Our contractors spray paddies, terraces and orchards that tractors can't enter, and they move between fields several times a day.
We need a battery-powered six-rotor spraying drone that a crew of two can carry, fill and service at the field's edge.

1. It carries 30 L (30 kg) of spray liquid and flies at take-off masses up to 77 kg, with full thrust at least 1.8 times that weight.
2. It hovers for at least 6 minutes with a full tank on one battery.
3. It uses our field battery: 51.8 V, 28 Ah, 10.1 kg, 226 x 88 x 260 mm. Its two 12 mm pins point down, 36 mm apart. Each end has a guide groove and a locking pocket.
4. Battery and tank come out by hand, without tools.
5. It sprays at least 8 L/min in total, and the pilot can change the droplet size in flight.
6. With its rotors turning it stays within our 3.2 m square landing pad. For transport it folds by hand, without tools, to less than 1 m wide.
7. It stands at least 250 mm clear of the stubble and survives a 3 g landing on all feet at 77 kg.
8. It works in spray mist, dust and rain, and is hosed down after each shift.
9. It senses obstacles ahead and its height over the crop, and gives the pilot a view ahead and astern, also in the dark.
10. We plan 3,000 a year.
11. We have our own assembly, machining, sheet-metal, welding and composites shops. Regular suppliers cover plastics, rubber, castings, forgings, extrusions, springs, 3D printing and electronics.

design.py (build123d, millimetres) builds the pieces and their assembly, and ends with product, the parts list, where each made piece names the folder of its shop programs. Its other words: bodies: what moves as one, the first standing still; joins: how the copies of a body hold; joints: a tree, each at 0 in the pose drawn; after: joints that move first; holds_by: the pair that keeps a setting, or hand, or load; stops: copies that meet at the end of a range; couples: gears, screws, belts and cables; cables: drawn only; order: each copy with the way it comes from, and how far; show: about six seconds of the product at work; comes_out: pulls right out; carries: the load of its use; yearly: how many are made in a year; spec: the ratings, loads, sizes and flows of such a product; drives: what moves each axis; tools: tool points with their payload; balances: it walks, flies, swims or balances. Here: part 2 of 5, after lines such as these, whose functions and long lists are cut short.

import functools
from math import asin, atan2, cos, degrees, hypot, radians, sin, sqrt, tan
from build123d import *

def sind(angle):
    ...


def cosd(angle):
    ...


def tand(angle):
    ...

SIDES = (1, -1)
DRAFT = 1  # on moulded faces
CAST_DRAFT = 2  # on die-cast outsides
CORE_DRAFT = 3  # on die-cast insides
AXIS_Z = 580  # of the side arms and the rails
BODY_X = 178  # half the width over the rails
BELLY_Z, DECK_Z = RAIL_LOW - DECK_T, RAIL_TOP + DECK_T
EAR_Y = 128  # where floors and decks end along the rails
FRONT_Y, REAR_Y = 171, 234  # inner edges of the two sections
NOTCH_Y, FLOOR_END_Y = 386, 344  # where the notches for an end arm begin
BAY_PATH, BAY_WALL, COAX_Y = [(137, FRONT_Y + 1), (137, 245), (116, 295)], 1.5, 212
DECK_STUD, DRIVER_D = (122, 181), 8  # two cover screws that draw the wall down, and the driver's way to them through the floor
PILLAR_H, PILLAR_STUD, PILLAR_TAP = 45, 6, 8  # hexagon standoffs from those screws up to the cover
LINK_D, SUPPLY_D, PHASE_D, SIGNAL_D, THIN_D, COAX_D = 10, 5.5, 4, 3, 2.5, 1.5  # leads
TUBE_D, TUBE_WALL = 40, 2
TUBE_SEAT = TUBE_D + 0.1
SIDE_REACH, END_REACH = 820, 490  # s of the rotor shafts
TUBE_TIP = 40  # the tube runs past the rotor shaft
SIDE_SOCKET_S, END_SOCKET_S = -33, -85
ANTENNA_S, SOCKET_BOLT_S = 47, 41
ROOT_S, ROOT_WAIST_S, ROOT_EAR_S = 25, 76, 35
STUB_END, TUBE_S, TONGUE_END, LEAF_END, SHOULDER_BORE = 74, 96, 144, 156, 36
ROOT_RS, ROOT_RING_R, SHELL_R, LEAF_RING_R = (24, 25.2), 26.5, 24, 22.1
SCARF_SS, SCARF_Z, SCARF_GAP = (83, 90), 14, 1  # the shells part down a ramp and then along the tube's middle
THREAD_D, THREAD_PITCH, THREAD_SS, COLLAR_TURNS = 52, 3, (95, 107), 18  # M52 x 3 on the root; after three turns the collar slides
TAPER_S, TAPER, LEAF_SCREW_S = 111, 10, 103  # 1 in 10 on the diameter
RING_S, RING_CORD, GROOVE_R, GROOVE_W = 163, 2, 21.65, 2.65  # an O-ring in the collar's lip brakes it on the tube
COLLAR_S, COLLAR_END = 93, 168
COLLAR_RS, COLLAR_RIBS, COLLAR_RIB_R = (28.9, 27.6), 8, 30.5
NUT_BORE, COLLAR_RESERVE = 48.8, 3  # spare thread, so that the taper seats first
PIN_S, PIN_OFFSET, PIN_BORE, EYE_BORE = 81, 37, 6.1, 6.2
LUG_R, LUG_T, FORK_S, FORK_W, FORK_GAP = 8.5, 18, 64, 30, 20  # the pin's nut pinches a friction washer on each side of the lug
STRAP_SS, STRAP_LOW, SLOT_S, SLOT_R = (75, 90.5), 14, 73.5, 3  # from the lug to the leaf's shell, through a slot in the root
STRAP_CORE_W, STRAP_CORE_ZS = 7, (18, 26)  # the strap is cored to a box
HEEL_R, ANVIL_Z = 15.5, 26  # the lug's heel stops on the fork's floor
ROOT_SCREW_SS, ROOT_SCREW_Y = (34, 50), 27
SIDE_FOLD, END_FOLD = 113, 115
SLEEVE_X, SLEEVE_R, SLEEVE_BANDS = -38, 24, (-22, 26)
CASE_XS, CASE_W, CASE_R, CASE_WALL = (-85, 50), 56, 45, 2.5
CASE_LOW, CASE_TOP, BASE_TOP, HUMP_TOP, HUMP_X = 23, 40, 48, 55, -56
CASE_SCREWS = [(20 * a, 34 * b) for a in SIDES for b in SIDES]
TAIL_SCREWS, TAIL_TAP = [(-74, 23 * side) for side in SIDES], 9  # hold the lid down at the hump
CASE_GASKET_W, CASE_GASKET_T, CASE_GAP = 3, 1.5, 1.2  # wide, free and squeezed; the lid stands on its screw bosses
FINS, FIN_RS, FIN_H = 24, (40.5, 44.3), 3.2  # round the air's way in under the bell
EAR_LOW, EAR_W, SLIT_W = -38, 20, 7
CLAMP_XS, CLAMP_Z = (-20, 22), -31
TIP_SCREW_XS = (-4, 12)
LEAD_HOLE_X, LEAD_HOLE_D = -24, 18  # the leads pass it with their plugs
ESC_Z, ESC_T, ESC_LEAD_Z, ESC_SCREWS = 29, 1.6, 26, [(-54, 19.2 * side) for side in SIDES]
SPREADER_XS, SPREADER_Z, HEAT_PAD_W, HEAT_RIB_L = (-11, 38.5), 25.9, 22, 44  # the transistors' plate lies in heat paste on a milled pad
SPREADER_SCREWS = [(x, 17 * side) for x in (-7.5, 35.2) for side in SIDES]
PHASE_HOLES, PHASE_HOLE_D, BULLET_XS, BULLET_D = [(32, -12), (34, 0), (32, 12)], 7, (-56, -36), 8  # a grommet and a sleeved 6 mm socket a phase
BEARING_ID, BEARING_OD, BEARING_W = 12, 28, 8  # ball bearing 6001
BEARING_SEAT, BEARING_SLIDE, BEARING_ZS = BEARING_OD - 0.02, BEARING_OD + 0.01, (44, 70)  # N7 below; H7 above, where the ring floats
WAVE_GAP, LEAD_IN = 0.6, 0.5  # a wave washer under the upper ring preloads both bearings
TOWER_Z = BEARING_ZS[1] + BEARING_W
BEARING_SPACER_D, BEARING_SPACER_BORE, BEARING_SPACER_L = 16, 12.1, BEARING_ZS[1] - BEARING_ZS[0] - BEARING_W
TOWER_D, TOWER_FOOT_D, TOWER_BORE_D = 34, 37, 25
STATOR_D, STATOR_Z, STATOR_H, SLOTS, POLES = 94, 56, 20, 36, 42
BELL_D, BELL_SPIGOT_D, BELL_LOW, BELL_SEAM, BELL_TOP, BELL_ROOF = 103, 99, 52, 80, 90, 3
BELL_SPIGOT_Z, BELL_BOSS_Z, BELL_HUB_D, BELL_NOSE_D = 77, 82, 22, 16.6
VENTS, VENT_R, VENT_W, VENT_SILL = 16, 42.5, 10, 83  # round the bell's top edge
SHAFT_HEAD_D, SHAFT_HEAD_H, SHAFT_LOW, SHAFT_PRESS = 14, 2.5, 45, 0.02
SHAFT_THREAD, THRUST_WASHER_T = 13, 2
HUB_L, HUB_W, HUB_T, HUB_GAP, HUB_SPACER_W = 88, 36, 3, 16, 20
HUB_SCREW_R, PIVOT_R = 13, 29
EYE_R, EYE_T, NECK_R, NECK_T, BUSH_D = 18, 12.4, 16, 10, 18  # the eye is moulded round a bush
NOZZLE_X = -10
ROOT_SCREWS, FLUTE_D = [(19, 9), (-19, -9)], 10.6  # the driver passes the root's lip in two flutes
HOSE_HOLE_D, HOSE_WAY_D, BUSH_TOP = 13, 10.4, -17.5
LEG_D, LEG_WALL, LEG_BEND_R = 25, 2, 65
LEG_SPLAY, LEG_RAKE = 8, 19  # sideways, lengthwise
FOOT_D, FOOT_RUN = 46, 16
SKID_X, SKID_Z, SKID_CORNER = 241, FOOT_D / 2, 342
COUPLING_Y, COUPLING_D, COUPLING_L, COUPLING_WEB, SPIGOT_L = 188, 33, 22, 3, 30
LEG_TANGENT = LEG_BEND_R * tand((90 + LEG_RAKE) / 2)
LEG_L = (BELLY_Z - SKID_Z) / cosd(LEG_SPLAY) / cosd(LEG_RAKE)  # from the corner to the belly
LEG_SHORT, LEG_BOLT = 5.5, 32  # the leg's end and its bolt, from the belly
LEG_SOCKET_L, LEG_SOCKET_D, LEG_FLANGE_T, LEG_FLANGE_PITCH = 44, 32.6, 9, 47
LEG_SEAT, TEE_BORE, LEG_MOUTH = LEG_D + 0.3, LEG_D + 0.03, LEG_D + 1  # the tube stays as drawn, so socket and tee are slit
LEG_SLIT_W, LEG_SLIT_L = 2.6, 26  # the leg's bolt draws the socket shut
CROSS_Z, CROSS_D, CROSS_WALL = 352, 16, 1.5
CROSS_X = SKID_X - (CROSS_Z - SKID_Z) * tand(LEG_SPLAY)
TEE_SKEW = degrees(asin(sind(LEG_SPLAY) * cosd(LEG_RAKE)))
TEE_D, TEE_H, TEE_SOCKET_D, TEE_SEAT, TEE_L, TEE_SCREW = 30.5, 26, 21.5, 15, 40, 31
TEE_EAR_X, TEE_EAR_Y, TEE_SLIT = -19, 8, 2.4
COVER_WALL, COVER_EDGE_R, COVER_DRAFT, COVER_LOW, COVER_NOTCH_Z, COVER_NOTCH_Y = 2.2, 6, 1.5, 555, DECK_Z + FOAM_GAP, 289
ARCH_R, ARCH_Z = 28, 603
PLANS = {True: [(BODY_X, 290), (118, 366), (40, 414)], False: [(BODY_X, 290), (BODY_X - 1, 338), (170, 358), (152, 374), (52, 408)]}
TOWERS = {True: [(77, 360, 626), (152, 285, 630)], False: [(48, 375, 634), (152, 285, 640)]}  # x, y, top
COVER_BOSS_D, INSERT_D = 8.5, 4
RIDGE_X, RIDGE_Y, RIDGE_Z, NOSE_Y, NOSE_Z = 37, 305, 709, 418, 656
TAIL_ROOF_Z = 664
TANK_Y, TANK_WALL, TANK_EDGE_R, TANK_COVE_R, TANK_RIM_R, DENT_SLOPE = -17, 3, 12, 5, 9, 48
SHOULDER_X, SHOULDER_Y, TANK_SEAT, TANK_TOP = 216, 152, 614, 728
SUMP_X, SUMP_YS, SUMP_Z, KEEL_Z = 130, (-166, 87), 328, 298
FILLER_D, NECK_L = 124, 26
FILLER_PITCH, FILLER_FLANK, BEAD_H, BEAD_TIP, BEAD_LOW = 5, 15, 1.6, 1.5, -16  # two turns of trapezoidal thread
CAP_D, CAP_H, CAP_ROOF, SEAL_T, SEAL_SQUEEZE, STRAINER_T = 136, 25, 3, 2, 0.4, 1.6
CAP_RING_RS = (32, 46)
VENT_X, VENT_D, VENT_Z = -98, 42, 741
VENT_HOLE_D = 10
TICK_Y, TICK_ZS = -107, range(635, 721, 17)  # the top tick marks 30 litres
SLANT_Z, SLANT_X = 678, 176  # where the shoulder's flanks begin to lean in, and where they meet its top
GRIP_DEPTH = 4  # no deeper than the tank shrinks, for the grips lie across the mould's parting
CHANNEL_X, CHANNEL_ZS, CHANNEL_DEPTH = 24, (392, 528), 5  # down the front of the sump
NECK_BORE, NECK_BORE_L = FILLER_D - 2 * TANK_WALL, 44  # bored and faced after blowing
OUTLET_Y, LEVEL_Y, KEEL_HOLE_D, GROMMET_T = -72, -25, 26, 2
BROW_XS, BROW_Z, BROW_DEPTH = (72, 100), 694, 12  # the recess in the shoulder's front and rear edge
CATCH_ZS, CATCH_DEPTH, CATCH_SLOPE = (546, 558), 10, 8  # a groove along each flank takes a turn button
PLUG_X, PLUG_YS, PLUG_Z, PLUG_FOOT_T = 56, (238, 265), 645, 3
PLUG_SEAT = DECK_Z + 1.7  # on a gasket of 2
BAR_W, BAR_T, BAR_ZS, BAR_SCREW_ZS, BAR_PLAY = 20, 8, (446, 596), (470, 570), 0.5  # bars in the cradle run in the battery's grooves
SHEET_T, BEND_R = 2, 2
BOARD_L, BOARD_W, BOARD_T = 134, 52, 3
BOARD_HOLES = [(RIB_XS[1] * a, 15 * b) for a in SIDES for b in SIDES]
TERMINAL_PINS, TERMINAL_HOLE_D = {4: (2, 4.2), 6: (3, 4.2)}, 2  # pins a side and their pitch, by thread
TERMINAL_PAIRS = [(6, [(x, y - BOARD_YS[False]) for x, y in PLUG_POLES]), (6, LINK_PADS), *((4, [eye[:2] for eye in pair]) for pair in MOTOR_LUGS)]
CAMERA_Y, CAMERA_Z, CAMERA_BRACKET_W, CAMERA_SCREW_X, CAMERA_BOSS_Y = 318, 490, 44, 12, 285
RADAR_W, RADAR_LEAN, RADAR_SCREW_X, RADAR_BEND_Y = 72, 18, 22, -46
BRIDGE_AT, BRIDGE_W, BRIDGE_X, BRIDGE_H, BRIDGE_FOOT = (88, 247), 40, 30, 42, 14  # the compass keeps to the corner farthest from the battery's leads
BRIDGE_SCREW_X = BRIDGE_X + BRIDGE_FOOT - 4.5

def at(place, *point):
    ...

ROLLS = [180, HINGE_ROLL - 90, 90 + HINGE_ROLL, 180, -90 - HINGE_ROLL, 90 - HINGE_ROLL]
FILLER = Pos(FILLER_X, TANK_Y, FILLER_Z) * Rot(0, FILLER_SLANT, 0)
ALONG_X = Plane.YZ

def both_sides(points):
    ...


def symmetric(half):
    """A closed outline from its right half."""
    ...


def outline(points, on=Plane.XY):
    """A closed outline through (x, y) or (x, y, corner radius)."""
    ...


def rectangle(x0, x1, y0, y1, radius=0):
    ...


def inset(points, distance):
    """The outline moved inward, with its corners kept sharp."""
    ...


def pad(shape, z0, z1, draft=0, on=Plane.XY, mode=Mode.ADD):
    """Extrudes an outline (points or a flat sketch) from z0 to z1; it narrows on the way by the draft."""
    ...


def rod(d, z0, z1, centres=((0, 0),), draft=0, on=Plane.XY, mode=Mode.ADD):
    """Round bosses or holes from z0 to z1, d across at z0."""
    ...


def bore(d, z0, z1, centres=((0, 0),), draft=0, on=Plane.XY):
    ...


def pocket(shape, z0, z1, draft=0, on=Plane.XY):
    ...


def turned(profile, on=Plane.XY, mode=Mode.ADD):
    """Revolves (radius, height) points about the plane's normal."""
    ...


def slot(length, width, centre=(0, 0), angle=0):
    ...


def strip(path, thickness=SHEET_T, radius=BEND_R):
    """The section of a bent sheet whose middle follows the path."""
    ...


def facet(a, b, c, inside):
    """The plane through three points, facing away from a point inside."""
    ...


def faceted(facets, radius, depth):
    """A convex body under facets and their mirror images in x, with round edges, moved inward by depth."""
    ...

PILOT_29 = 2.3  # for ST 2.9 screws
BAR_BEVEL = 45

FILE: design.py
def make_battery_guide():
    """From the cradle's wall, x toward the battery."""
    low, top = BAR_ZS
    with BuildPart() as bar:
        pad([(0, low), (BAR_T, low), (BAR_T, top - BAR_T * tand(BAR_BEVEL)), (0, top)], -BAR_W / 2, BAR_W / 2, on=Plane.XZ)
        bore(4, 0, BAR_T, [(0, z) for z in BAR_SCREW_ZS], on=ALONG_X)
    return bar.part


CAMERA_PATH = [(CAMERA_BOSS_Y - 12, BELLY_Z - 1), (CAMERA_BOSS_Y + 15, BELLY_Z - 1), (CAMERA_Y - 1, CAMERA_Z + 18), (CAMERA_Y - 1, CAMERA_Z - 14)]


def make_camera_bracket():
    with BuildPart() as bracket:
        pad(strip(CAMERA_PATH), -CAMERA_BRACKET_W / 2, CAMERA_BRACKET_W / 2, on=ALONG_X)
        bore(3.8, BELLY_Z, BELLY_Z - SHEET_T, both_sides([(CAMERA_SCREW_X, CAMERA_BOSS_Y)]))
        bore(3.4, -CAMERA_Y, SHEET_T - CAMERA_Y, both_sides([(CAMERA_SCREW_X, CAMERA_Z)]), on=Plane.XZ)
    return bracket.part


# The radar bracket, from the crossbar's axis
RADAR_Z = -CROSS_D / 2 - SHEET_T / 2
RADAR_FACE = Pos(0, RADAR_BEND_Y, RADAR_Z) * Rot(90 - RADAR_LEAN, 0, 0)  # y up the slanted leg, z forward
RADAR_LEG, RADAR_SCREW_Y = 34, 22
RADAR_PATH = [(30, RADAR_Z), (RADAR_BEND_Y, RADAR_Z), tuple(at(RADAR_FACE, 0, RADAR_LEG, 0))[1:]]
RADAR_BRACKET_W = 60


def make_radar_bracket():
    with BuildPart() as bracket:
        pad(strip(RADAR_PATH), -RADAR_BRACKET_W / 2, RADAR_BRACKET_W / 2, on=ALONG_X)
        bore(4.4, RADAR_Z - 2, RADAR_Z + 2, both_sides([(RADAR_SCREW_X, 0)]))
        bore(3.4, -2, 2, both_sides([(RADAR_SCREW_X, RADAR_SCREW_Y)]), on=Plane(RADAR_FACE))
    return bracket.part


BRIDGE_PATH = [(side * x, z) for side in SIDES for x, z in
               [(BRIDGE_X + BRIDGE_FOOT, SHEET_T / 2), (BRIDGE_X, SHEET_T / 2), (BRIDGE_X, BRIDGE_H - SHEET_T / 2)][::side]]


def make_module_plate():
    """Carries the satellite antenna and its compass close under the cover"""
    with BuildPart() as plate:
        pad(strip(BRIDGE_PATH), -BRIDGE_W / 2, BRIDGE_W / 2, on=Plane.XZ)
        bore(3.6, 0, SHEET_T, both_sides([(BRIDGE_SCREW_X, 0)]))
    return plate.part


def terminal_pins(size, centre=(0, 0)):
    count, pitch = TERMINAL_PINS[size]
    steps = [(k - (count - 1) / 2) * pitch for k in range(count)]
    return [(centre[0] + x, centre[1] + y) for x in steps for y in steps]


def make_power_board():
    """Heavy-copper distribution board"""
    with BuildPart() as board:
        pad(rectangle(-BOARD_L / 2, BOARD_L / 2, -BOARD_W / 2, BOARD_W / 2), 0, BOARD_T)
        bore(3.2, 0, BOARD_T, BOARD_HOLES)
        bore(TERMINAL_HOLE_D, 0, BOARD_T, [pin for size, pair in TERMINAL_PAIRS for centre in pair for pin in terminal_pins(size, centre)])
    return board.part


# ---- Covers ----

def skirt(plan):
    lean = tand(COVER_DRAFT)
    closed = [(plan[0][0], 0), *plan, (0, plan[-1][1])]
    return [((*a, COVER_LOW), Vector(b[1] - a[1], a[0] - b[0]).normalized() + Vector(0, 0, lean)) for a, b in zip(closed, closed[1:])]


@functools.cache
def cover_body(front, depth):
    """A cover's faceted outside, or the room that lies depth inside it."""
    inner_y, middle = FRONT_Y if front else REAR_Y - 2, (0, 250, AXIS_Z)
    bounds = [((0, 0, BELLY_Z - 30), (0, 0, -1)), ((0, EAR_Y, 0), (0, -1, 0))]
    if front:
        roof = [facet((62, 0, 686), (62, 300, 686), (112, 300, 673), middle), facet((112, 0, 673), (112, 290, 673), (176, 290, 641), middle),
                facet((62, 296, 686), (62, 335, 666), (140, 300, 652), middle), facet((62, 335, 666), (69, 400, 621), (119, 364, 619), middle)]
        ridge = [((0, 0, RIDGE_Z), (0, 0, 1)), facet((0, RIDGE_Y, RIDGE_Z), (RIDGE_X, RIDGE_Y, RIDGE_Z), (0, NOSE_Y - 7, NOSE_Z), middle),
                 facet((RIDGE_X, 0, RIDGE_Z), (RIDGE_X, RIDGE_Y, RIDGE_Z), (52, RIDGE_Y, 700), middle),
                 facet((52, 0, 700), (52, RIDGE_Y, 700), (64, RIDGE_Y, 684), middle),
                 facet((RIDGE_X + 4, RIDGE_Y, RIDGE_Z), (RIDGE_X + 4, NOSE_Y - 7, NOSE_Z), (68, 398, 623), middle),
                 facet((0, NOSE_Y, 615), (RIDGE_X, NOSE_Y, 615), (0, NOSE_Y - 7, NOSE_Z), middle),
                 *skirt([(76, 388), (42, NOSE_Y + 1.5)])]
    else:
        roof = [((0, 0, TAIL_ROOF_Z), (0, 0, 1)), facet((140, 0, TAIL_ROOF_Z), (140, 300, TAIL_ROOF_Z), (176, 300, 657), middle),
                facet((0, 322, TAIL_ROOF_Z), (140, 322, TAIL_ROOF_Z), (0, 404, 644), middle)]
    with BuildPart() as body:
        add(faceted([*bounds, *skirt(PLANS[front]), *roof], COVER_EDGE_R, depth))
        if front:
            add(faceted([*bounds, *ridge], COVER_EDGE_R, depth))
        split(bisect_by=Plane((0, inner_y, COVER_NOTCH_Z), z_dir=(0, 1, -tand(COVER_DRAFT))).offset(depth))
    return body.part


def cover_openings(front):
    """The step over the decks and the arch over the end arm."""
    with BuildPart() as openings:
        pad([(0, BELLY_Z), (COVER_NOTCH_Y + 3, BELLY_Z), (COVER_NOTCH_Y, COVER_NOTCH_Z, 4), (0, COVER_NOTCH_Z)], -2 * BODY_X, 2 * BODY_X, on=ALONG_X)
        pad(symmetric([(ARCH_R + 3, BELLY_Z), (ARCH_R, ARCH_Z + ARCH_R, ARCH_R - 1)]), -NOTCH_Y, -NOSE_Y - 9, on=Plane.XZ)
    return openings.part


def plug_window(wall=0, low=DECK_Z):
    with BuildPart() as window:
        pad(rectangle(-PLUG_X - 5 - wall, PLUG_X + 5 + wall, REAR_Y - 20, PLUG_YS[1] + 6 + wall, 6 + wall), TAIL_ROOF_Z + 1, low, 2 * DRAFT)
    return window.part


def cover_seats(front, pillar=PILLAR_H):
    """Where a cover stands on the towers and, in front, on the deck's pillars."""
    return both_sides(TOWERS[front] + [(*DECK_STUD, DECK_Z + pillar)] * front)


def bay_wall():
    """With the front cover's rear wall it stands on the gasket round the avionics."""
    path = symmetric([(BAY_PATH[0][0], EAR_Y), *BAY_PATH[1:]])
    with BuildPart() as wall:
        pad(inset(path, -BAY_WALL / 2), COVER_NOTCH_Z, RIDGE_Z, -0.55)
        pocket(inset(path, BAY_WALL / 2), COVER_NOTCH_Z, RIDGE_Z, 0.55)
        pocket(rectangle(-BODY_X, BODY_X, COAX_Y - COAX_D / 2, COAX_Y + COAX_D / 2), COVER_NOTCH_Z, COVER_NOTCH_Z + COAX_D, DRAFT)
    return wall.part


def cover(front):
    with BuildPart() as shell:
        add(cover_body(front, 0))
        add(cover_body(front, COVER_WALL), mode=Mode.SUBTRACT)
        split(bisect_by=Plane.XY.offset(COVER_LOW))
        add(cover_openings(front), mode=Mode.SUBTRACT)
        with BuildPart(mode=Mode.PRIVATE) as bosses:  # for brass inserts
            for x, y, top in cover_seats(front):
                rod(COVER_BOSS_D - 1, top, RIDGE_Z, [(x, y)], -0.6)
                bore(INSERT_D, top, top + 4, [(x, y)])
                bore(INSERT_D, top + 4, RIDGE_Z, [(x, y)], 0.5)
            if front:
                add(bay_wall())
            else:  # a well round the battery's plug, which drains into the battery's bay
                add(plug_window(COVER_WALL, PLUG_SEAT))
            add(cover_body(front, COVER_WALL / 2), mode=Mode.INTERSECT)
        add(bosses.part)
        if not front:
            add(plug_window(), mode=Mode.SUBTRACT)
    return shell.part


def make_front_cover():
    return cover(True)


def make_rear_cover():
    return cover(False)


# ---- Tank ----

def dent(floor, sunk, face, depth, slope=DENT_SLOPE):
    """What sinks a floor below a face, with rounded flanks that the blown skin can follow."""
    with BuildPart() as punch:
        pad(inset(floor, TANK_COVE_R * tand(45 - slope / 2) - 20 * tand(slope)), 20 + TANK_COVE_R - sunk, TANK_COVE_R - sunk, slope, face)
        offset(amount=TANK_COVE_R + depth, kind=Kind.ARC)
    return punch.part


@functools.cache
def tank_body(depth):
    """The tank's outside, or the room that lies depth inside it, as it sits in the frame."""
    middle, low = (0, TANK_Y, 670), (0, TANK_Y, 450)
    shoulder = [((SHOULDER_X, 0, 0), (1, 0, 0)), ((0, 0, TANK_TOP), (0, 0, 1)), ((0, 0, TANK_SEAT), (0, 0, -1)),
                facet((SHOULDER_X, 0, SLANT_Z), (SHOULDER_X, 9, SLANT_Z), (SLANT_X, 0, TANK_TOP), middle)]
    for side in SIDES:
        y = lambda back: TANK_Y + side * (SHOULDER_Y - back)
        shoulder += [((0, y(0), 0), (0, side, 0)), facet((0, y(0), 712), (9, y(0), 712), (0, y(20), TANK_TOP), middle),
                     facet((0, y(0), 630), (9, y(0), 630), (0, y(17), TANK_SEAT), middle),
                     facet((165, y(0), 0), (165, y(0), 9), (SHOULDER_X, y(46), 0), middle)]
    sump = [((SUMP_X, 0, 0), (1, 0, 0)), ((0, 0, 690), (0, 0, 1)), ((0, 0, KEEL_Z), (0, 0, -1)),
            facet((45, 0, KEEL_Z), (45, 9, KEEL_Z), (SUMP_X, 0, SUMP_Z), low)]
    for side, y in zip((-1, 1), SUMP_YS):
        sump += [((0, y, 0), (0, side, 0)), facet((0, y, 374), (9, y, 374), (0, y - side * 40, SUMP_Z), low),
                 facet((SUMP_X - 14, y, 0), (SUMP_X - 14, y, 9), (SUMP_X, y - side * 14, 0), low)]
    r, vent = FILLER_D / 2 - depth, VENT_D / 2 - depth
    with BuildPart() as neck:
        turned([(0, -110), (r + 12, -110), (r + 12, -52 - depth / 4.5, 20 - depth), (r, -NECK_L - depth / 4.5, 12 + depth), (r, bool(depth)), (0, bool(depth))], Plane(FILLER))
    with BuildPart() as boss:
        turned([(0, 710), (vent + 1, 710), (vent, VENT_Z - depth, 6 - depth), (0, VENT_Z - depth)], Plane((VENT_X, TANK_Y, 0)))
    dents, catches = [dent(rectangle(-CHANNEL_X, CHANNEL_X, *CHANNEL_ZS), CHANNEL_DEPTH, Plane.XZ.offset(-SUMP_YS[0]), depth)], []
    for side in SIDES:  # finger grips under the shoulder, the recesses in its upper edges, and the sunk panels at the sump's corners
        flank = lambda x, y=0: Plane((side * x, y, 0), (0, side, 0), (side, 0, 0))
        dents.append(dent(symmetric([(46, TANK_SEAT - 20), (21, 635)]), GRIP_DEPTH, flank(SHOULDER_X, TANK_Y), depth))
        brow = Plane((0, TANK_Y + side * SHOULDER_Y, 0), (-side, 0, 0), (0, side, 0))
        dents.append(dent(symmetric([(BROW_XS[0], BROW_Z), (BROW_XS[1], TANK_TOP + 20)]), BROW_DEPTH, brow, depth))
        catches.append(dent(rectangle(-SHOULDER_X, SHOULDER_X, *CATCH_ZS), CATCH_DEPTH, flank(SUMP_X), depth, CATCH_SLOPE))
        for end, y in zip((-1, 1), (SUMP_YS[0] + 55, SUMP_YS[1] - 59)):
            dents += [dent(rectangle(*sorted((side * y, side * (y + end * 80))), z0, z1), 5, flank(SUMP_X), depth) for z0, z1 in ((395, 430), (468, 528))]
    with BuildPart() as body:
        add(faceted(shoulder, TANK_EDGE_R, depth))
        for lobe in (faceted(sump, TANK_EDGE_R, depth), neck.part, boss.part):
            add(lobe)
            fillet(body.edges(Select.NEW), TANK_COVE_R + depth)
        for punches, rim in ((dents, TANK_RIM_R), (catches, TANK_COVE_R + 1)):
            for punch in punches:
                add(punch, mode=Mode.SUBTRACT)
                fillet(body.edges(Select.NEW), rim - depth)
    return body.part


def tank_ticks():
    """The level scale, up the shoulder's flank and its slant."""
    lean = degrees(atan2(SHOULDER_X - SLANT_X, TANK_TOP - SLANT_Z))
    with BuildPart() as ticks:
        for z in TICK_ZS:
            with Locations(Pos(SHOULDER_X - max(z - SLANT_Z, 0) * tand(lean), TICK_Y, z) * Rot(0, -lean * (z > SLANT_Z), 0)):
                Box(0.8, 14, 1.6)
    return ticks.part


def thread_turn(crest, tip, z, *rounded):
    """One right-handed turn of the filler's thread, starting on +x at z; it reaches a little into the neck."""
    root = FILLER_D / 2 - 0.5
    base = tip + 2 * (crest - root) * tand(FILLER_FLANK)
    with BuildPart() as turn:
        with BuildLine() as path:
            Helix(FILLER_PITCH, FILLER_PITCH, root, (0, 0, z))
        sweep(outline([(root, z - base / 2), (crest, z - tip / 2, *rounded), (crest, z + tip / 2, *rounded), (root, z + base / 2)], Plane.XZ), path.line, is_frenet=True)
    return turn.part


def neck_thread():
    return [thread_turn(FILLER_D / 2 + BEAD_H, BEAD_TIP, BEAD_LOW + k * FILLER_PITCH, 0.6) for k in range(2)]


def make_tank():
    """Drawn about its neck, as it hangs in the blow mould."""
    with BuildPart() as marks:
        add(tank_ticks())
        rod(KEEL_HOLE_D, KEEL_Z - 1, KEEL_Z + 9, [(0, OUTLET_Y), (0, LEVEL_Y)])
        rod(VENT_HOLE_D, VENT_Z + 1, VENT_Z - 9, [(VENT_X, TANK_Y)])
    with BuildPart() as tank:
        add(tank_body(0))
        add([tank_body(TANK_WALL), marks.part], mode=Mode.SUBTRACT)
    with BuildPart() as upright:
        with Locations(FILLER.inverse()):
            add(tank.part)
        add(neck_thread())
    return upright.part


STRAINER_DEPTH, STRAINER_R = 42, NECK_BORE / 2 - 1  # the neck centres it
STRAINER_SEAT = SEAL_T - SEAL_SQUEEZE  # a seal lies under its flange, and another over it
CAP_SEAT = 2 * STRAINER_SEAT + STRAINER_T  # from the neck's lip to the cap's ceiling
CAP_BORE, CAP_ROOT, GROOVE_TIP = FILLER_D + 0.6, FILLER_D + 2 * BEAD_H + 0.6, 1.85
CAP_RELIEF_D, CAP_RELIEF_ZS = CAP_ROOT + 0.4, (-1, -7)  # the seal stands 1 proud of the ledge round it
SEAL_DS, SEAL_SEAT = (2 * STRAINER_R - 0.6, FILLER_D), FILLER_D - 0.6  # stretched on the strainer, wedged in the cap
GROOVE_LOW = BEAD_LOW - CAP_SEAT - FILLER_PITCH + 0.2  # the seal lifts the cap against the thread's underside


def cap_body(depth):
    """The cap with its grip bar, from the ceiling; or what lies depth inside it."""
    r, low = CAP_D / 2 - depth, CAP_ROOF - CAP_H - bool(depth)
    with BuildPart() as body:
        if depth:
            rod(SEAL_SEAT, 0, low, draft=-0.55)
        else:
            turned([(0, low), (r, low), (r, low + 3), (r - 0.8, low + 4), (r - 1.2, CAP_ROOF, 3), (0, CAP_ROOF)])
            for ring_r in CAP_RING_RS:
                turned([(ring_r - 1.6, CAP_ROOF), (ring_r + 1.6, CAP_ROOF), (ring_r + 0.8, CAP_ROOF + 1), (ring_r - 0.8, CAP_ROOF + 1)])
        with BuildPart(mode=Mode.PRIVATE) as bar:
            pad(rectangle(-9 + depth, 9 - depth, -r, r), -1, 15 - depth, 8)
            end = r - 3.5 - 0.7 * depth
            turned([(0, -2), (end, -2), (end - 1, 14 - depth, 4 - depth), (0, 14 - depth)], mode=Mode.INTERSECT)
        add(bar.part)
    return body.part


def cap_blank():
    with BuildPart() as cap:
        add(cap_body(0))
        add(cap_body(CAP_ROOF), mode=Mode.SUBTRACT)
        pad(rectangle(-9, 9, -CAP_D / 2 - 8, 2.5 - CAP_D / 2, 3), CAP_ROOF - CAP_H, CAP_ROOF - CAP_H + 3)  # eye for the tether
        bore(3, -CAP_H, 0, [(0, -CAP_D / 2 - 3.5)])
    return cap.part

def make_filler_cap():
    with BuildPart() as cap:
        add(cap_blank())
        bore(CAP_BORE, CAP_RELIEF_ZS[1], -CAP_H)
        for k in range(4):
            add(thread_turn(CAP_ROOT / 2, GROOVE_TIP, GROOVE_LOW + k * FILLER_PITCH), mode=Mode.SUBTRACT)
        bore(CAP_RELIEF_D, *CAP_RELIEF_ZS)
    return cap.part


def make_cap_seal():
    """Flat ring"""
    with BuildPart() as seal:
        rod(SEAL_DS[1], 0, SEAL_T)
        bore(SEAL_DS[0], 0, SEAL_T)
    return seal.part


def make_inlet_strainer():
    """Slotted basket that hangs in the neck"""
    r, t, low = STRAINER_R, STRAINER_T, -STRAINER_DEPTH
    with BuildPart() as basket:
        turned([(0, low), (r - 4, low, 4), (r, 0), (FILLER_D / 2 - 0.5, 0), (FILLER_D / 2 - 0.5, t), (r - t, t), (r - 4 - t, low + t, 2.4), (0, low + t)])
        with BuildSketch(Plane.XY.offset(low)):
            for radius, count in ((17, 12), (38, 30)):
                with PolarLocations(radius, count):
                    SlotOverall(15, 1.6)
        extrude(amount=t, mode=Mode.SUBTRACT)
    return basket.part


# ---- Landing gear: a leg is drawn in its own plane, x along the skid, y up ----

def leg_point(run):
    """On the leg's axis, so far from the corner that it makes with the skid."""
    return SKID_CORNER - run * sind(LEG_RAKE), run * cosd(LEG_RAKE)


LEG_START = COUPLING_Y + COUPLING_WEB / 2


def leg_sweep(d, start, run, inside=0):
    with BuildPart() as tube:
        with BuildLine() as path:
            FilletPolyline((start, 0), (SKID_CORNER, 0), leg_point(run), radius=LEG_BEND_R)
        with BuildSketch(ALONG_X.offset(start)):
            Circle(d / 2)
            if inside:
                Circle(inside / 2, mode=Mode.SUBTRACT)
        sweep(path=path.line)
    return tube.part


def make_leg():
    with BuildPart() as leg:
        add(leg_sweep(LEG_D, LEG_START, LEG_L - LEG_SHORT, LEG_D - 2 * LEG_WALL))
        bore(4.2, -LEG_D, LEG_D, [leg_point(LEG_L - LEG_BOLT)])
    return leg.part


def make_foot():
    """Foam, moulded round the leg's bend."""
    return leg_sweep(FOOT_D, SKID_CORNER - LEG_TANGENT - FOOT_RUN, LEG_TANGENT + 5, LEG_D)


def plain_tube(d, wall, length):
    with BuildPart() as tube:
        rod(d, -length / 2, length / 2, on=ALONG_X)
        bore(d - 2 * wall, -length / 2, length / 2, on=ALONG_X)
    return tube.part


SKID_L = 2 * COUPLING_Y - COUPLING_WEB
CROSS_L = 2 * (CROSS_X - TEE_SEAT)
CROSS_SCREW_X = CROSS_X - TEE_SCREW


def make_skid():
    return plain_tube(LEG_D, LEG_WALL, SKID_L)


def make_skid_coupling():
    """Both tubes are bonded on its spigots"""
    r, web, end = LEG_D / 2, COUPLING_WEB / 2, COUPLING_L / 2
    half = [(COUPLING_D / 2, 0), (COUPLING_D / 2 - 0.2, end, 0.8), (r + 0.25, end), (r + 0.1, web), (r - LEG_WALL - 0.05, web),
            (r - LEG_WALL - 0.3, SPIGOT_L - 1), (r - LEG_WALL - 0.9, SPIGOT_L), (r - 4.4, SPIGOT_L), (r - 4.8, 0)]
    with BuildPart() as coupling:
        turned(half)
        mirror(about=Plane.XY)
    return coupling.part


def make_crossbar():
    with BuildPart() as bar:
        add(plain_tube(CROSS_D, CROSS_WALL, CROSS_L))
        bore(4.2, -CROSS_D, CROSS_D, both_sides([(RADAR_SCREW_X, 0)]))
        for side in SIDES:
            bore(PILOT_29, -CROSS_D, CROSS_D, [(side * CROSS_SCREW_X, 0)], on=CROSS_SCREW_PLANE)
    return bar.part


CROSS_LEAN = degrees(atan2(sind(LEG_RAKE), cosd(LEG_RAKE) * cosd(LEG_SPLAY)))  # of the legs, seen from the side
CROSS_SCREW_PLANE = Plane(Rot(90 + CROSS_LEAN, 0, 0))
TEE_BRANCH = Plane((0, 0, 0), (0, 1, 0), (cosd(TEE_SKEW), 0, -sind(TEE_SKEW)))
TEE_SCREW_AT = (TEE_SCREW * cosd(TEE_SKEW), -TEE_SCREW * sind(TEE_SKEW))
TEE_PAD_Y = TEE_SOCKET_D / 2 + 0.6


def tee_slit(side):
    with BuildPart() as slit:
        pad(rectangle(TEE_EAR_X - 9, 0, -TEE_SLIT / 2 - 0.2, TEE_SLIT / 2 + 0.2), side * TEE_H, 0, 0.7)
    return slit.part


def tee_seat():
    with BuildPart() as seat:
        rod(CROSS_D + 0.06, TEE_SEAT, TEE_L + 20, draft=-0.5, on=TEE_BRANCH)
        rod(CROSS_D - 2, TEE_SEAT, 6, draft=DRAFT, on=TEE_BRANCH)
    return seat.part


def tee_blank():
    """Before the leg's bore is made."""
    with BuildPart() as tee:
        r, h = TEE_D / 2, TEE_H / 2
        turned([(0, -h), (r - 1.5, -h), (r, 1 - h), (r, h - 1), (r - 1.5, h), (0, h)])
        r = TEE_SOCKET_D / 2
        turned([(0, 0), (r, 0), (r, TEE_L - 1), (r - 1.5, TEE_L), (0, TEE_L)], TEE_BRANCH)
        for side in SIDES:
            pad(rectangle(TEE_EAR_X - 5, -10, -5.5, 5.5, 3), 0, side * (TEE_EAR_Y - 1.8), 2 * DRAFT, Plane.XZ)
            rod(6.6, side * TEE_EAR_Y, 0, [(TEE_EAR_X, 0)], -2 * DRAFT, Plane.XZ)
            rod(7, side * TEE_PAD_Y, 0, [TEE_SCREW_AT], -2 * DRAFT, Plane.XZ)
        for hollow in (tee_slit(1), tee_slit(-1), tee_seat()):
            add(hollow, mode=Mode.SUBTRACT)
        bore(3.2, 0, TEE_D, [(TEE_EAR_X, 0)], on=Plane.XZ)
        bore(PILOT_29, 0, -TEE_D, [(TEE_EAR_X, 0)], on=Plane.XZ)
        bore(3.2, -TEE_D, TEE_D, [TEE_SCREW_AT], on=Plane.XZ)
    return tee.part


def make_tee_clamp():
    """z along the leg."""
    with BuildPart() as tee:
        add(tee_blank())
        bore(TEE_BORE, -TEE_H, TEE_H)
        bore(LEG_MOUTH, TEE_H / 2, TEE_H / 2 - 1, draft=45)
    return tee.part


def belly_in_socket(hand):
    """The frame's own axes, seen from a leg socket whose z runs up the leg and whose x runs along its bolt."""
    return (Rot(0, -hand * LEG_SPLAY, 0) * Rot(LEG_RAKE, 0, 0)).inverse()


def leg_socket_blank(hand):
    belly = Plane(belly_in_socket(hand))
    with BuildPart() as socket:
        along = belly.y_dir
        pad(slot(LEG_FLANGE_PITCH + 14, 20, angle=degrees(atan2(along.Y, along.X))), 14, -22, CAST_DRAFT)
        split(bisect_by=belly.offset(-LEG_FLANGE_T))
        rod(LEG_SOCKET_D, 9, -LEG_SOCKET_L, draft=DRAFT)
        split(bisect_by=belly, keep=Keep.BOTTOM)
        low, half = -LEG_SOCKET_L, LEG_SLIT_W / 2
        pocket(symmetric([(half, low), (half - LEG_SLIT_L * tand(DRAFT), low + LEG_SLIT_L, 0.8)]), -LEG_SOCKET_D / 2, LEG_SOCKET_D / 2, on=Plane.XZ)
    return socket.part


def leg_socket(hand):
    with BuildPart() as socket:
        add(leg_socket_blank(hand))
        bore(LEG_SEAT, 12, -LEG_SOCKET_L)
        bore(LEG_MOUTH, -LEG_SOCKET_L, 1 - LEG_SOCKET_L, draft=45)
        bore(6, 1, -LEG_FLANGE_T - 3, [(0, side * LEG_FLANGE_PITCH / 2) for side in SIDES], on=Plane(belly_in_socket(hand)))
        bore(4.2, -LEG_D, LEG_D, [(0, -LEG_BOLT)], on=ALONG_X)
    return socket.part


def make_leg_socket_a():
    return leg_socket(1)


def make_leg_socket_b():
    return leg_socket(-1)


# ---- Arms: x along the tube, z toward the hinge pin ----

PIN_AT = [(PIN_S, PIN_OFFSET)]
HEEL_ANGLE = 180 + degrees(asin((PIN_OFFSET - ANVIL_Z) / HEEL_R)) - END_FOLD
LUG_TIP = PIN_S + LUG_R - 0.1


def taper_r(s):
    return SHELL_R - (s - TAPER_S) / TAPER / 2


def scarf(toward):
    """Takes away what lies on the leaf's side of the parting between the shells (toward 1), or on the root's (-1)."""
    (top_s, low_s), gap, far = SCARF_SS, toward * SCARF_GAP / 2, 2 * SHELL_R
    line = [(top_s - gap, far), (top_s - gap, SCARF_Z - gap), (low_s - gap, -gap, 4)]
    rest = [(LEAF_END, -gap), (LEAF_END, far)] if toward > 0 else [(TONGUE_END + SCARF_GAP, -gap, 2), (TONGUE_END + SCARF_GAP, -far), (ROOT_S, -far), (ROOT_S, far)]
    for side in SIDES:
        pocket(line + rest, side * SHELL_R * 1.2, 0, DRAFT, Plane.XZ)


def hinge_root_blank(stock=0):
    """As forged, before the bores and the fork are machined. The neck keeps its full wall up to the thread, which runs out in it."""
    r, ring, (first, last) = THREAD_D / 2 + stock, ROOT_RING_R, THREAD_SS
    with BuildPart() as root:
        turned([(0, ROOT_S), (ring - 1.5, ROOT_S), (ring, ROOT_S + 1.5), (ring, ROOT_S + 13), (ROOT_RS[0], ROOT_S + 15), (ROOT_RS[1], ROOT_WAIST_S),
                (ROOT_RS[1], first), (r, first + 1 + stock), (r, last - 1 + stock / 2),
                (SHELL_R + stock, last + 1 + stock / 2), (SHELL_R + stock, TAPER_S), (taper_r(TONGUE_END) + stock, TONGUE_END), (0, TONGUE_END)], ALONG_X)
        scarf(1)
        top, foot = PIN_OFFSET + LUG_R, SCARF_SS[0] - 1
        for side in SIDES:
            pad([(FORK_S, 16), (foot, 16), (foot, 23.5), (LUG_TIP, 30, 4), (LUG_TIP, top, 8), (PIN_S - LUG_R, top, 8), (PIN_S - LUG_R - 1, 32, 6), (FORK_S, ANVIL_Z + 1)],
                0, side * FORK_W / 2, CAST_DRAFT, Plane.XZ)
            rod(8.5, side * ROOT_SCREW_Y, side * 18, [(s, 0) for s in ROOT_SCREW_SS], -5, Plane.XZ)
            rod(11, 0, side * 3.3, [(ROOT_EAR_S, ring)], CAST_DRAFT, Plane.XZ)
    return root.part


TONGUE_S = TUBE_S - SCARF_GAP / 2  # where the tube's seat begins


def root_mouth(stock=0):
    """The bore from the stub's shoulder out through the half shell."""
    r, seat = TUBE_D / 2 - stock, TONGUE_S + stock
    return [(0, STUB_END), (SHOULDER_BORE / 2, STUB_END), (SHOULDER_BORE / 2 + 0.4, seat), (r - 1.7 * stock, seat), (r, TONGUE_END + 1), (0, TONGUE_END + 1)]


def make_hinge_root():
    with BuildPart() as root:
        add(hinge_root_blank())
        r, gap = TUBE_SEAT / 2, FORK_GAP / 2
        turned([(0, ROOT_S), (r + 0.6, ROOT_S), (r, ROOT_S + 0.6), (r, STUB_END), (0, STUB_END)], ALONG_X, Mode.SUBTRACT)
        turned(root_mouth(), ALONG_X, Mode.SUBTRACT)
        bore(TUBE_D + 2 * LEAD_IN, TONGUE_END, TONGUE_END - 1, draft=45, on=ALONG_X)
        pocket(rectangle(FORK_S, TUBE_S, -gap, gap), ANVIL_Z, 2 * PIN_OFFSET)
        pocket(rectangle(SLOT_S, TUBE_S, -gap, gap, SLOT_R), STRAP_LOW, ANVIL_Z)
        bore(PIN_BORE, -FORK_W, FORK_W, PIN_AT, on=Plane.XZ)
        bore(4, -30, 30, [(s, 0) for s in ROOT_SCREW_SS], on=Plane.XZ)
    return root.part


def leaf_mouth():
    """The way of the leads into the tube, under the strap."""
    with BuildPart() as mouth:
        rod(SHOULDER_BORE, TUBE_S, FORK_S, draft=-DRAFT, on=ALONG_X)
        split(bisect_by=Plane(Pos(TUBE_S, 0, STRAP_LOW) * Rot(0, DRAFT, 0)), keep=Keep.BOTTOM)
    return mouth.part


def strap_core():
    """Its tip follows the strap's sloping back."""
    (low, high), tip = STRAP_CORE_ZS, STRAP_SS[1]
    with BuildPart() as core:
        pad(rectangle(-STRAP_CORE_W / 2, STRAP_CORE_W / 2, low, high, 2), tip, FORK_S, -CORE_DRAFT, ALONG_X)
        split(bisect_by=Plane(Pos(tip, 0, low + 3) * Rot(0, 55, 0)), keep=Keep.BOTTOM)
    return core.part


def hinge_leaf_blank(stock=0):
    """The half shell ends in a closed ring, so that the tube can't peel out of it."""
    heel, ring, (first, last) = Pos(PIN_S, PIN_OFFSET) * Rot(0, 0, HEEL_ANGLE), LEAF_RING_R + stock, STRAP_SS
    with BuildPart() as leaf:
        turned([(0, first), (SHELL_R, first), (SHELL_R, TAPER_S - 5), (SHELL_R + stock, TAPER_S - 4), (SHELL_R + stock, TAPER_S), (taper_r(TONGUE_END) + stock, TONGUE_END),
                (ring, TONGUE_END + SCARF_GAP / 2), (ring, LEAF_END - LEAD_IN), (ring - LEAD_IN, LEAF_END), (0, LEAF_END)], ALONG_X)
        scarf(-1)
        for side in SIDES:
            pad([(first, STRAP_LOW - 1), (last + 5, STRAP_LOW - 1), (last + 5, 21.5), (last, 26.5, 5), (LUG_TIP - 0.2, PIN_OFFSET), (first, PIN_OFFSET)],
                0, side * LUG_T / 2, DRAFT, Plane.XZ)
            rod(2 * LUG_R, 0, side * LUG_T / 2, PIN_AT, DRAFT, Plane.XZ)
            pad([tuple(at(heel, x, y, 0))[:2] for x, y in ((0, -7), (HEEL_R - 2, -3.5), (HEEL_R, 0), (0, 7))], 0, side * LUG_T / 2, DRAFT, Plane.XZ)
    return leaf.part


def make_hinge_leaf():
    with BuildPart() as leaf:
        add(hinge_leaf_blank())
        r = TUBE_SEAT / 2
        turned([(0, TUBE_S), (r, TUBE_S), (r, LEAF_END - LEAD_IN), (r + LEAD_IN, LEAF_END), (0, LEAF_END)], ALONG_X, Mode.SUBTRACT)
        add([leaf_mouth(), strap_core()], mode=Mode.SUBTRACT)
        bore(EYE_BORE, -LUG_T, LUG_T, PIN_AT, on=Plane.XZ)
        bore(4, 0, SHELL_R, [(LEAF_SCREW_S, 0)])
    return leaf.part


COLLAR_L, COLLAR_LIP_R = COLLAR_END - COLLAR_S, TUBE_D / 2 + 0.2
NUT_ZS = (THREAD_SS[0] + 1 + COLLAR_RESERVE - COLLAR_S, THREAD_SS[1] + COLLAR_RESERVE - COLLAR_S)
CONE_SS = (TAPER_S - (NUT_BORE - 2 * SHELL_R) * TAPER, TONGUE_END + COLLAR_RESERVE / 3)
LIP_S = LEAF_END + 1.5
# Radius and depth from the collar's mouth: the thread's core, the taper, room for the leaf's ring, and the lip that rides on the tube
COLLAR_BORE = [(NUT_BORE / 2, NUT_ZS[0]), *((taper_r(s), s - COLLAR_S) for s in CONE_SS), (taper_r(CONE_SS[1]), LIP_S - COLLAR_S),
               (COLLAR_LIP_R, LIP_S + 2 - COLLAR_S), (COLLAR_LIP_R, COLLAR_L)]


def collar_room(stock=0):
    """A lead-in that clears the root's neck, and that bore; the stock on it grows with the depth, which gives the core its draft."""
    mouth = THREAD_D / 2 + 0.3
    return [(0, 0), (mouth + 0.4, 0), (mouth, 1 + COLLAR_RESERVE), *((r - share * stock, z) for (r, z), share in zip(COLLAR_BORE, (0.5, 1, 1, 1.7, 1, 1.6))), (0, COLLAR_L)]


def collar_blank(stock=0):
    with BuildPart() as collar:
        turned([(0, 0), (COLLAR_RS[0], 0), (COLLAR_RS[1], COLLAR_L - 11, 8), (COLLAR_LIP_R + 3.4, COLLAR_L, 1), (0, COLLAR_L)])
        with BuildPart(mode=Mode.PRIVATE) as rib:
            pad(rectangle(COLLAR_RS[1] - 2, COLLAR_RIB_R, -2.4, 2.4), 0, COLLAR_L - 15, DRAFT)
        with PolarLocations(0, COLLAR_RIBS):
            add(rib.part)
        turned(collar_room(stock), mode=Mode.SUBTRACT)
    return collar.part


def make_lock_collar():
    """z along the tube."""
    with BuildPart() as collar:
        add(collar_blank())
        bore(THREAD_D, 0, NUT_ZS[1])
        bore(2 * GROOVE_R, RING_S - GROOVE_W / 2 - COLLAR_S, RING_S + GROOVE_W / 2 - COLLAR_S)
    return collar.part


def stub_tube(socket_s, rolls):
    """Bought carbon tube, cut and drilled."""
    with BuildPart() as tube:
        rod(TUBE_D, socket_s, STUB_END, on=ALONG_X)
        bore(TUBE_D - 2 * TUBE_WALL, socket_s, STUB_END, on=ALONG_X)
        bore(6.1, -TUBE_D, TUBE_D, [(socket_s + SOCKET_BOLT_S, 0)], on=Plane.XZ)
        for roll in rolls:
            bore(4.1, -TUBE_D, TUBE_D, [(s, 0) for s in ROOT_SCREW_SS], on=Plane(Rot(90 + roll, 0, 0)))
    return tube.part


def arm_tube(reach, rolls):
    """Bought carbon tube, cut and drilled; the leaf's set screw stands in a hole at its root, and so sets the rotor upright."""
    with BuildPart() as tube:
        rod(TUBE_D, TUBE_S, reach + TUBE_TIP, on=ALONG_X)
        chamfer(tube.edges().filter_by(GeomType.CIRCLE), LEAD_IN)
        bore(TUBE_D - 2 * TUBE_WALL, TUBE_S, reach + TUBE_TIP, on=ALONG_X)
        for roll in rolls:
            bore(4.1, -TUBE_D, TUBE_D, [(LEAF_SCREW_S, 0)], on=Plane(Rot(roll, 0, 0)))
        bore(4.1, -TUBE_D, TUBE_D, [(reach + x, 0) for x in TIP_SCREW_XS], on=Plane.XZ)
        bore(LEAD_HOLE_D, 0, TUBE_D, [(reach + LEAD_HOLE_X, 0)])
        bore(HOSE_HOLE_D, 0, -TUBE_D, [(reach + NOZZLE_X, 0)])
    return tube.part


def make_side_stub():
    return stub_tube(SIDE_SOCKET_S, (ROLLS[1], ROLLS[5]))


def make_end_stub():
    return stub_tube(END_SOCKET_S, (0,))


def make_side_tube():
    return arm_tube(SIDE_REACH, (ROLLS[1], ROLLS[5]))


def make_end_tube():
    return arm_tube(END_REACH, (0,))


# ---- Drive: origin on the tube's axis under the rotor, x outward, z up ----

def case_plan(depth=0):
    with BuildSketch() as plan:
        with Locations((sum(CASE_XS) / 2, 0)):
            RectangleRounded(CASE_XS[1] - CASE_XS[0] - 2 * depth, CASE_W - 2 * depth, 7 - depth)
        Circle(CASE_R - depth)
        fillet([v for v in plan.vertices() if abs(hypot(v.X, v.Y) - CASE_R + depth) < 0.01 and abs(v.Y) > 1], 6 + depth)
    return plan.sketch


def saddle(r, top):
    """U section round the tube, opening upward by the draft."""
    with BuildSketch() as section:
        lean = Vector(r * cosd(DRAFT), -r * sind(DRAFT))
        wide = lean.X + (top - lean.Y) * tand(DRAFT)
        with BuildLine():
            ThreePointArc((-lean.X, lean.Y), (0, -r), lean)
            Polyline(lean, (wide, top), (-wide, top), (-lean.X, lean.Y))
        make_face()
    return section.sketch


NOZZLE_BOSSES = [(NOZZLE_X + x, y) for x, y in ROOT_SCREWS]
CASE_FLOOR = CASE_LOW + CASE_WALL
NOZZLE_TAP, ESC_TAP, SPREADER_TAP = 8, 5.5, 6.2


def mount_room(stock=0):
    """Inside the controller's case, with the pad that takes its heat and the leads' way down into the tube."""
    with BuildPart() as room:
        pad(case_plan(CASE_WALL), CASE_TOP, CASE_FLOOR, CORE_DRAFT)
        with BuildPart(mode=Mode.PRIVATE) as beside:
            pad(rectangle(SLEEVE_X + 3, TUBE_TIP - 3, -21.5, 21.5, 2), CASE_FLOOR, 15, CORE_DRAFT)
            bore(2 * SLEEVE_R - 1, SLEEVE_X, TUBE_TIP, on=ALONG_X)
        add(beside.part)
        rod(9, CASE_TOP, CASE_FLOOR, CASE_SCREWS, -CORE_DRAFT, mode=Mode.SUBTRACT)
        rod(8, CASE_TOP, CASE_FLOOR, TAIL_SCREWS, -CORE_DRAFT, mode=Mode.SUBTRACT)
        rod(7, ESC_Z, CASE_FLOOR, ESC_SCREWS, -CORE_DRAFT, mode=Mode.SUBTRACT)
        pocket(rectangle(*SPREADER_XS, -HEAT_PAD_W / 2, HEAT_PAD_W / 2), SPREADER_Z + stock, 15, -CORE_DRAFT)
        for x, _ in SPREADER_SCREWS[::2]:
            pocket(rectangle(x - 3, x + 3, -HEAT_RIB_L / 2, HEAT_RIB_L / 2), SPREADER_Z + stock, 14, -CORE_DRAFT)
        rod(LEAD_HOLE_D + 0.8, CASE_FLOOR + 1, 12, [(LEAD_HOLE_X, 0)], CORE_DRAFT)
    return room.part


def mount_mouth():
    """Lead-in for the tube."""
    with BuildPart() as mouth:
        rod(TUBE_SEAT + 4 * LEAD_IN, SLEEVE_X, SLEEVE_X + 4 * LEAD_IN, draft=45, on=ALONG_X)
    return mouth.part


def motor_mount_blank(stock=0):
    with BuildPart() as mount:
        for r, x0, x1 in [(SLEEVE_R, SLEEVE_X, TUBE_TIP), *((SLEEVE_R + 1.4, x - 2.5, x + 2.5) for x in SLEEVE_BANDS)]:
            with BuildPart():
                pad(saddle(r, CASE_LOW + 1), x0, x1, on=ALONG_X)
                pad(rectangle(x0, x1, -CASE_R, CASE_R), CASE_LOW + 1, EAR_LOW, DRAFT, mode=Mode.INTERSECT)
        pad(case_plan(), CASE_TOP, CASE_LOW, CAST_DRAFT)
        pad(rectangle(SLEEVE_X + 1, 31, -EAR_W / 2 - 0.3, EAR_W / 2 + 0.3, 2), -18, EAR_LOW, DRAFT)
        rod(8.6, -16, EAR_LOW, NOZZLE_BOSSES, CAST_DRAFT)
        rod(7, CASE_LOW, ESC_Z - ESC_TAP - 3.7, ESC_SCREWS, 2 * CORE_DRAFT)
        pocket(rectangle(SLEEVE_X - 9, TUBE_TIP + 9, -SLIT_W / 2, SLIT_W / 2), EAR_LOW, -15, CAST_DRAFT)
        bore(HOSE_HOLE_D + 1.2, EAR_LOW, -15, [(NOZZLE_X, 0)], CAST_DRAFT)
        add([mount_room(stock), mount_mouth()], mode=Mode.SUBTRACT)
    return mount.part


def make_motor_mount():
    """Slit clamp for the tube, under the case of the speed controller, whose heat it gives to the rotor's wash."""
    with BuildPart() as mount:
        add(motor_mount_blank())
        bore(TUBE_SEAT, SLEEVE_X, TUBE_TIP, on=ALONG_X)
        bore(4, -30, 30, [(x, 0) for x in TIP_SCREW_XS], on=Plane.XZ)
        bore(4.3, 0, 15, [(x, CLAMP_Z) for x in CLAMP_XS], on=Plane.XZ)
        bore(4, 0, -15, [(x, CLAMP_Z) for x in CLAMP_XS], on=Plane.XZ)
        bore(3.4, CASE_LOW, CASE_TOP, CASE_SCREWS + TAIL_SCREWS)
        bore(3, EAR_LOW, EAR_LOW + NOZZLE_TAP, NOZZLE_BOSSES)
        bore(2.5, EAR_LOW, EAR_LOW + NOZZLE_TAP + 2, NOZZLE_BOSSES)
        for z, depth, centres in ((ESC_Z, ESC_TAP, ESC_SCREWS), (SPREADER_Z, SPREADER_TAP, SPREADER_SCREWS)):
            bore(3, z, z - depth, centres)
            bore(2.5, z, z - depth - 1.5, centres)
    return mount.part


def make_case_gasket():
    """Between the mount's rim and the motor base"""
    with BuildPart() as gasket:
        pad(case_plan(CASE_WALL - CASE_GASKET_W), 0, CASE_GASKET_T)
        pocket(case_plan(CASE_WALL), 0, CASE_GASKET_T)
    return gasket.part


BASE_RIM = CASE_TOP + CASE_GAP
PILOT_LOW = CASE_TOP - 2.5  # four ribs reach down into the mount and centre the base on it
PILOTS = [(0, CASE_XS[1]), (90, CASE_R), (180, -CASE_XS[0]), (270, CASE_R)]


def base_room():
    """Under the motor base, with the hump over the capacitors."""
    ceiling = BASE_TOP - CASE_WALL
    with BuildPart() as room:
        pad(case_plan(CASE_WALL), CASE_TOP, ceiling, CORE_DRAFT)
        pad(rectangle(CASE_XS[0] + 3, HUMP_X - CASE_WALL, 3 - CASE_W / 2, CASE_W / 2 - 3, 4), ceiling, HUMP_TOP - CASE_WALL, CORE_DRAFT)
        rod(9, CASE_TOP, ceiling, CASE_SCREWS, -CORE_DRAFT, mode=Mode.SUBTRACT)
        rod(TOWER_D, BEARING_ZS[0], ceiling, draft=-15, mode=Mode.SUBTRACT)
        rod(8, CASE_TOP, HUMP_TOP, TAIL_SCREWS, -CORE_DRAFT, mode=Mode.SUBTRACT)
    return room.part


def motor_base_blank(stock=0):
    with BuildPart() as base:
        pad(case_plan(), CASE_TOP, BASE_TOP, CAST_DRAFT)
        pad(rectangle(CASE_XS[0] + 0.5, HUMP_X, 0.5 - CASE_W / 2, CASE_W / 2 - 0.5, 6), BASE_TOP, HUMP_TOP, CORE_DRAFT)
        rod(TOWER_FOOT_D + 0.6, BASE_TOP, STATOR_Z, draft=CAST_DRAFT)
        rod(TOWER_D + 2 * stock, TOWER_Z, STATOR_Z, draft=-1.5 * bool(stock))
        with BuildPart(mode=Mode.PRIVATE) as fin:
            pad(rectangle(*FIN_RS, -1.3, 1.3), BASE_TOP, BASE_TOP + FIN_H, CORE_DRAFT)
        with PolarLocations(0, FINS, 180 / FINS):
            add(fin.part)
        add(base_room(), mode=Mode.SUBTRACT)
        with BuildPart(mode=Mode.SUBTRACT):  # the gasket's room
            pad(case_plan(-1), CASE_TOP, BASE_RIM)
            pocket(case_plan(CASE_WALL + 0.2), CASE_TOP, BASE_RIM)
        for angle, reach in PILOTS:
            wall, top, turn = reach - CASE_WALL, (HUMP_TOP if angle == 180 else BASE_TOP) - 1, Plane(Rot(0, 0, angle))
            pad(rectangle(wall - 2.2, wall + 1, -1.5, 1.5), BASE_RIM, top, -DRAFT, turn)
            pad(rectangle(wall - 2.2, wall - 0.1, -1.5, 1.5), BASE_RIM, PILOT_LOW, CORE_DRAFT, turn)
        turned([(15, BEARING_ZS[0] + 1), (15.4, PILOT_LOW), (17.2, PILOT_LOW), (17.6, BASE_TOP - 1), (15, BASE_TOP - 1)])  # keeps the leads off the shaft screw
        bore(BEARING_OD + 2 * LEAD_IN, BEARING_ZS[0], BEARING_ZS[0] + 1, draft=45)
    return base.part


def make_motor_base():
    """Lid of the controller's case; its tower holds the bearings and the stator"""
    with BuildPart() as base:
        add(motor_base_blank())
        bore(TOWER_BORE_D, BEARING_ZS[0], TOWER_Z)
        bore(BEARING_SEAT, BEARING_ZS[0], BEARING_ZS[0] + BEARING_W)
        bore(BEARING_SLIDE, BEARING_ZS[1] - WAVE_GAP, TOWER_Z)
        bore(BEARING_SLIDE + 2 * LEAD_IN, TOWER_Z, TOWER_Z - 1, draft=45)
        bore(3, CASE_TOP, BASE_TOP, CASE_SCREWS)
        bore(3, CASE_TOP, CASE_TOP + TAIL_TAP, TAIL_SCREWS)
        bore(2.5, CASE_TOP, CASE_TOP + TAIL_TAP + 1.5, TAIL_SCREWS)
        bore(PHASE_HOLE_D, CASE_TOP, BASE_TOP, PHASE_HOLES)
    return base.part


PIVOTS = [(side * PIVOT_R, 0) for side in SIDES]
HUB_SCREWS = [(0, side * HUB_SCREW_R) for side in SIDES]
BELL_BORE_R = 46.5


def bell_vents():
    """The vanes draw air in under the magnet ring and up through the stator, and throw it out here."""
    with BuildPart(mode=Mode.PRIVATE) as vent:
        pad(rectangle(VENT_R, BELL_D / 2 + 2, -VENT_W / 2, VENT_W / 2, 1.5), VENT_SILL, BELL_TOP + 1, -CORE_DRAFT)
    with BuildPart() as vents:
        with PolarLocations(0, VENTS, 180 / VENTS):
            add(vent.part)
    return vents.part


def bell_blank(stock=0):
    r, spigot, hub, ceiling = BELL_D / 2, BELL_SPIGOT_D / 2 + stock, BELL_HUB_D / 2, BELL_TOP - BELL_ROOF
    low, seam, face = BELL_SPIGOT_Z, BELL_SEAM - stock, TOWER_Z - stock
    with BuildPart() as bell:
        turned([(0, face), (BELL_NOSE_D / 2 - stock, face), (BELL_NOSE_D / 2 + 1, TOWER_Z + 1), (hub - 0.4, TOWER_Z + 1.5), (hub, ceiling), (BELL_BORE_R - 0.8, ceiling, 1),
                (BELL_BORE_R, low), (spigot, low), (spigot + stock / 2, seam), (r, seam), (r - 0.3, BELL_TOP - 2.5), (r - 2.8, BELL_TOP), (0, BELL_TOP)])
        rod(12, BELL_BOSS_Z, ceiling, PIVOTS, -5)
        rod(8.5, BELL_BOSS_Z, ceiling, HUB_SCREWS, -5)
        for count, first, start in ((VENTS // 2, 0, hub - 1.5), (VENTS // 2, 360 / VENTS, PIVOT_R - 4)):
            with BuildPart(mode=Mode.PRIVATE) as vane:  # ribs that also fan the windings
                pad(rectangle(start, BELL_BORE_R + 1, -1.1, 1.1), ceiling, BELL_BOSS_Z + 0.5, CORE_DRAFT)
            with PolarLocations(0, count, first):
                add(vane.part)
        add(bell_vents(), mode=Mode.SUBTRACT)
    return bell.part


def make_bell():
    """The rotor's cap."""
    with BuildPart() as bell:
        add(bell_blank())
        bore(BEARING_ID, TOWER_Z, BELL_TOP)
        bore(6, BELL_BOSS_Z, BELL_TOP, PIVOTS)
        bore(4, BELL_BOSS_Z, BELL_TOP, HUB_SCREWS)
    return bell.part


SHAFT_PROFILE = [(BEARING_ID / 2 - 0.5, SHAFT_LOW), (BEARING_ID / 2, SHAFT_LOW + 0.8), (BEARING_ID / 2, TOWER_Z + 0.5),
                 ((BEARING_ID + SHAFT_PRESS) / 2, TOWER_Z + 1), ((BEARING_ID + SHAFT_PRESS) / 2, BELL_TOP), (SHAFT_HEAD_D / 2, BELL_TOP),
                 (SHAFT_HEAD_D / 2, BELL_TOP + SHAFT_HEAD_H - 0.5), (SHAFT_HEAD_D / 2 - 0.5, BELL_TOP + SHAFT_HEAD_H)]
SHAFT_DRILL = SHAFT_THREAD + 3


def make_rotor_shaft():
    """Pressed into the bell; its head carries the thrust and centres the hub"""
    with BuildPart() as shaft:
        turned([(0, SHAFT_LOW), *SHAFT_PROFILE, (0, BELL_TOP + SHAFT_HEAD_H)])
        bore(5, SHAFT_LOW, SHAFT_LOW + SHAFT_THREAD)
        bore(4.2, SHAFT_LOW, SHAFT_LOW + SHAFT_DRILL)
    return shaft.part


def make_bearing_spacer():
    """Lets the shaft screw clamp both inner rings and the bell without loading the balls"""
    with BuildPart() as spacer:
        rod(BEARING_SPACER_D, 0, BEARING_SPACER_L)
        bore(BEARING_SPACER_BORE, 0, BEARING_SPACER_L)
    return spacer.part


HUB_HOLES = {6.2: PIVOTS, 4.3: HUB_SCREWS, SHAFT_HEAD_D + 0.1: [(0, 0)]}


def make_hub_plate():
    with BuildPart() as plate:
        pad(slot(HUB_L, HUB_W), 0, HUB_T)
        for d, centres in HUB_HOLES.items():
            bore(d, 0, HUB_T, centres)
    return plate.part


def make_hub_spacer():
    """Between the hub plates; the blades fold against its corners."""
    with BuildPart() as spacer:
        pad(rectangle(-HUB_SPACER_W / 2, HUB_SPACER_W / 2, -HUB_W / 2, HUB_W / 2), 0, HUB_GAP)
        bore(4.3, 0, HUB_GAP, HUB_SCREWS)
    return spacer.part


def blade_section(row, hand):
    span, lead, trail, thick, edge, form = row
    lead, trail, up = Vector(hand * lead[0], lead[1]), Vector(hand * trail[0], trail[1]), Vector(0, 1)
    with BuildSketch(ALONG_X.offset(span)) as section:
        with BuildLine():
            for face, side in enumerate(SIDES):
                Spline(lead, *(lead + (trail - lead) * share + up * thick * faces[face] for share, *faces in form), trail + up * side * edge / 2)
            Line(trail + up * edge / 2, trail - up * edge / 2)
        make_face()
    return section.sketch


BLADE_HEEL = -EYE_R - 0.5
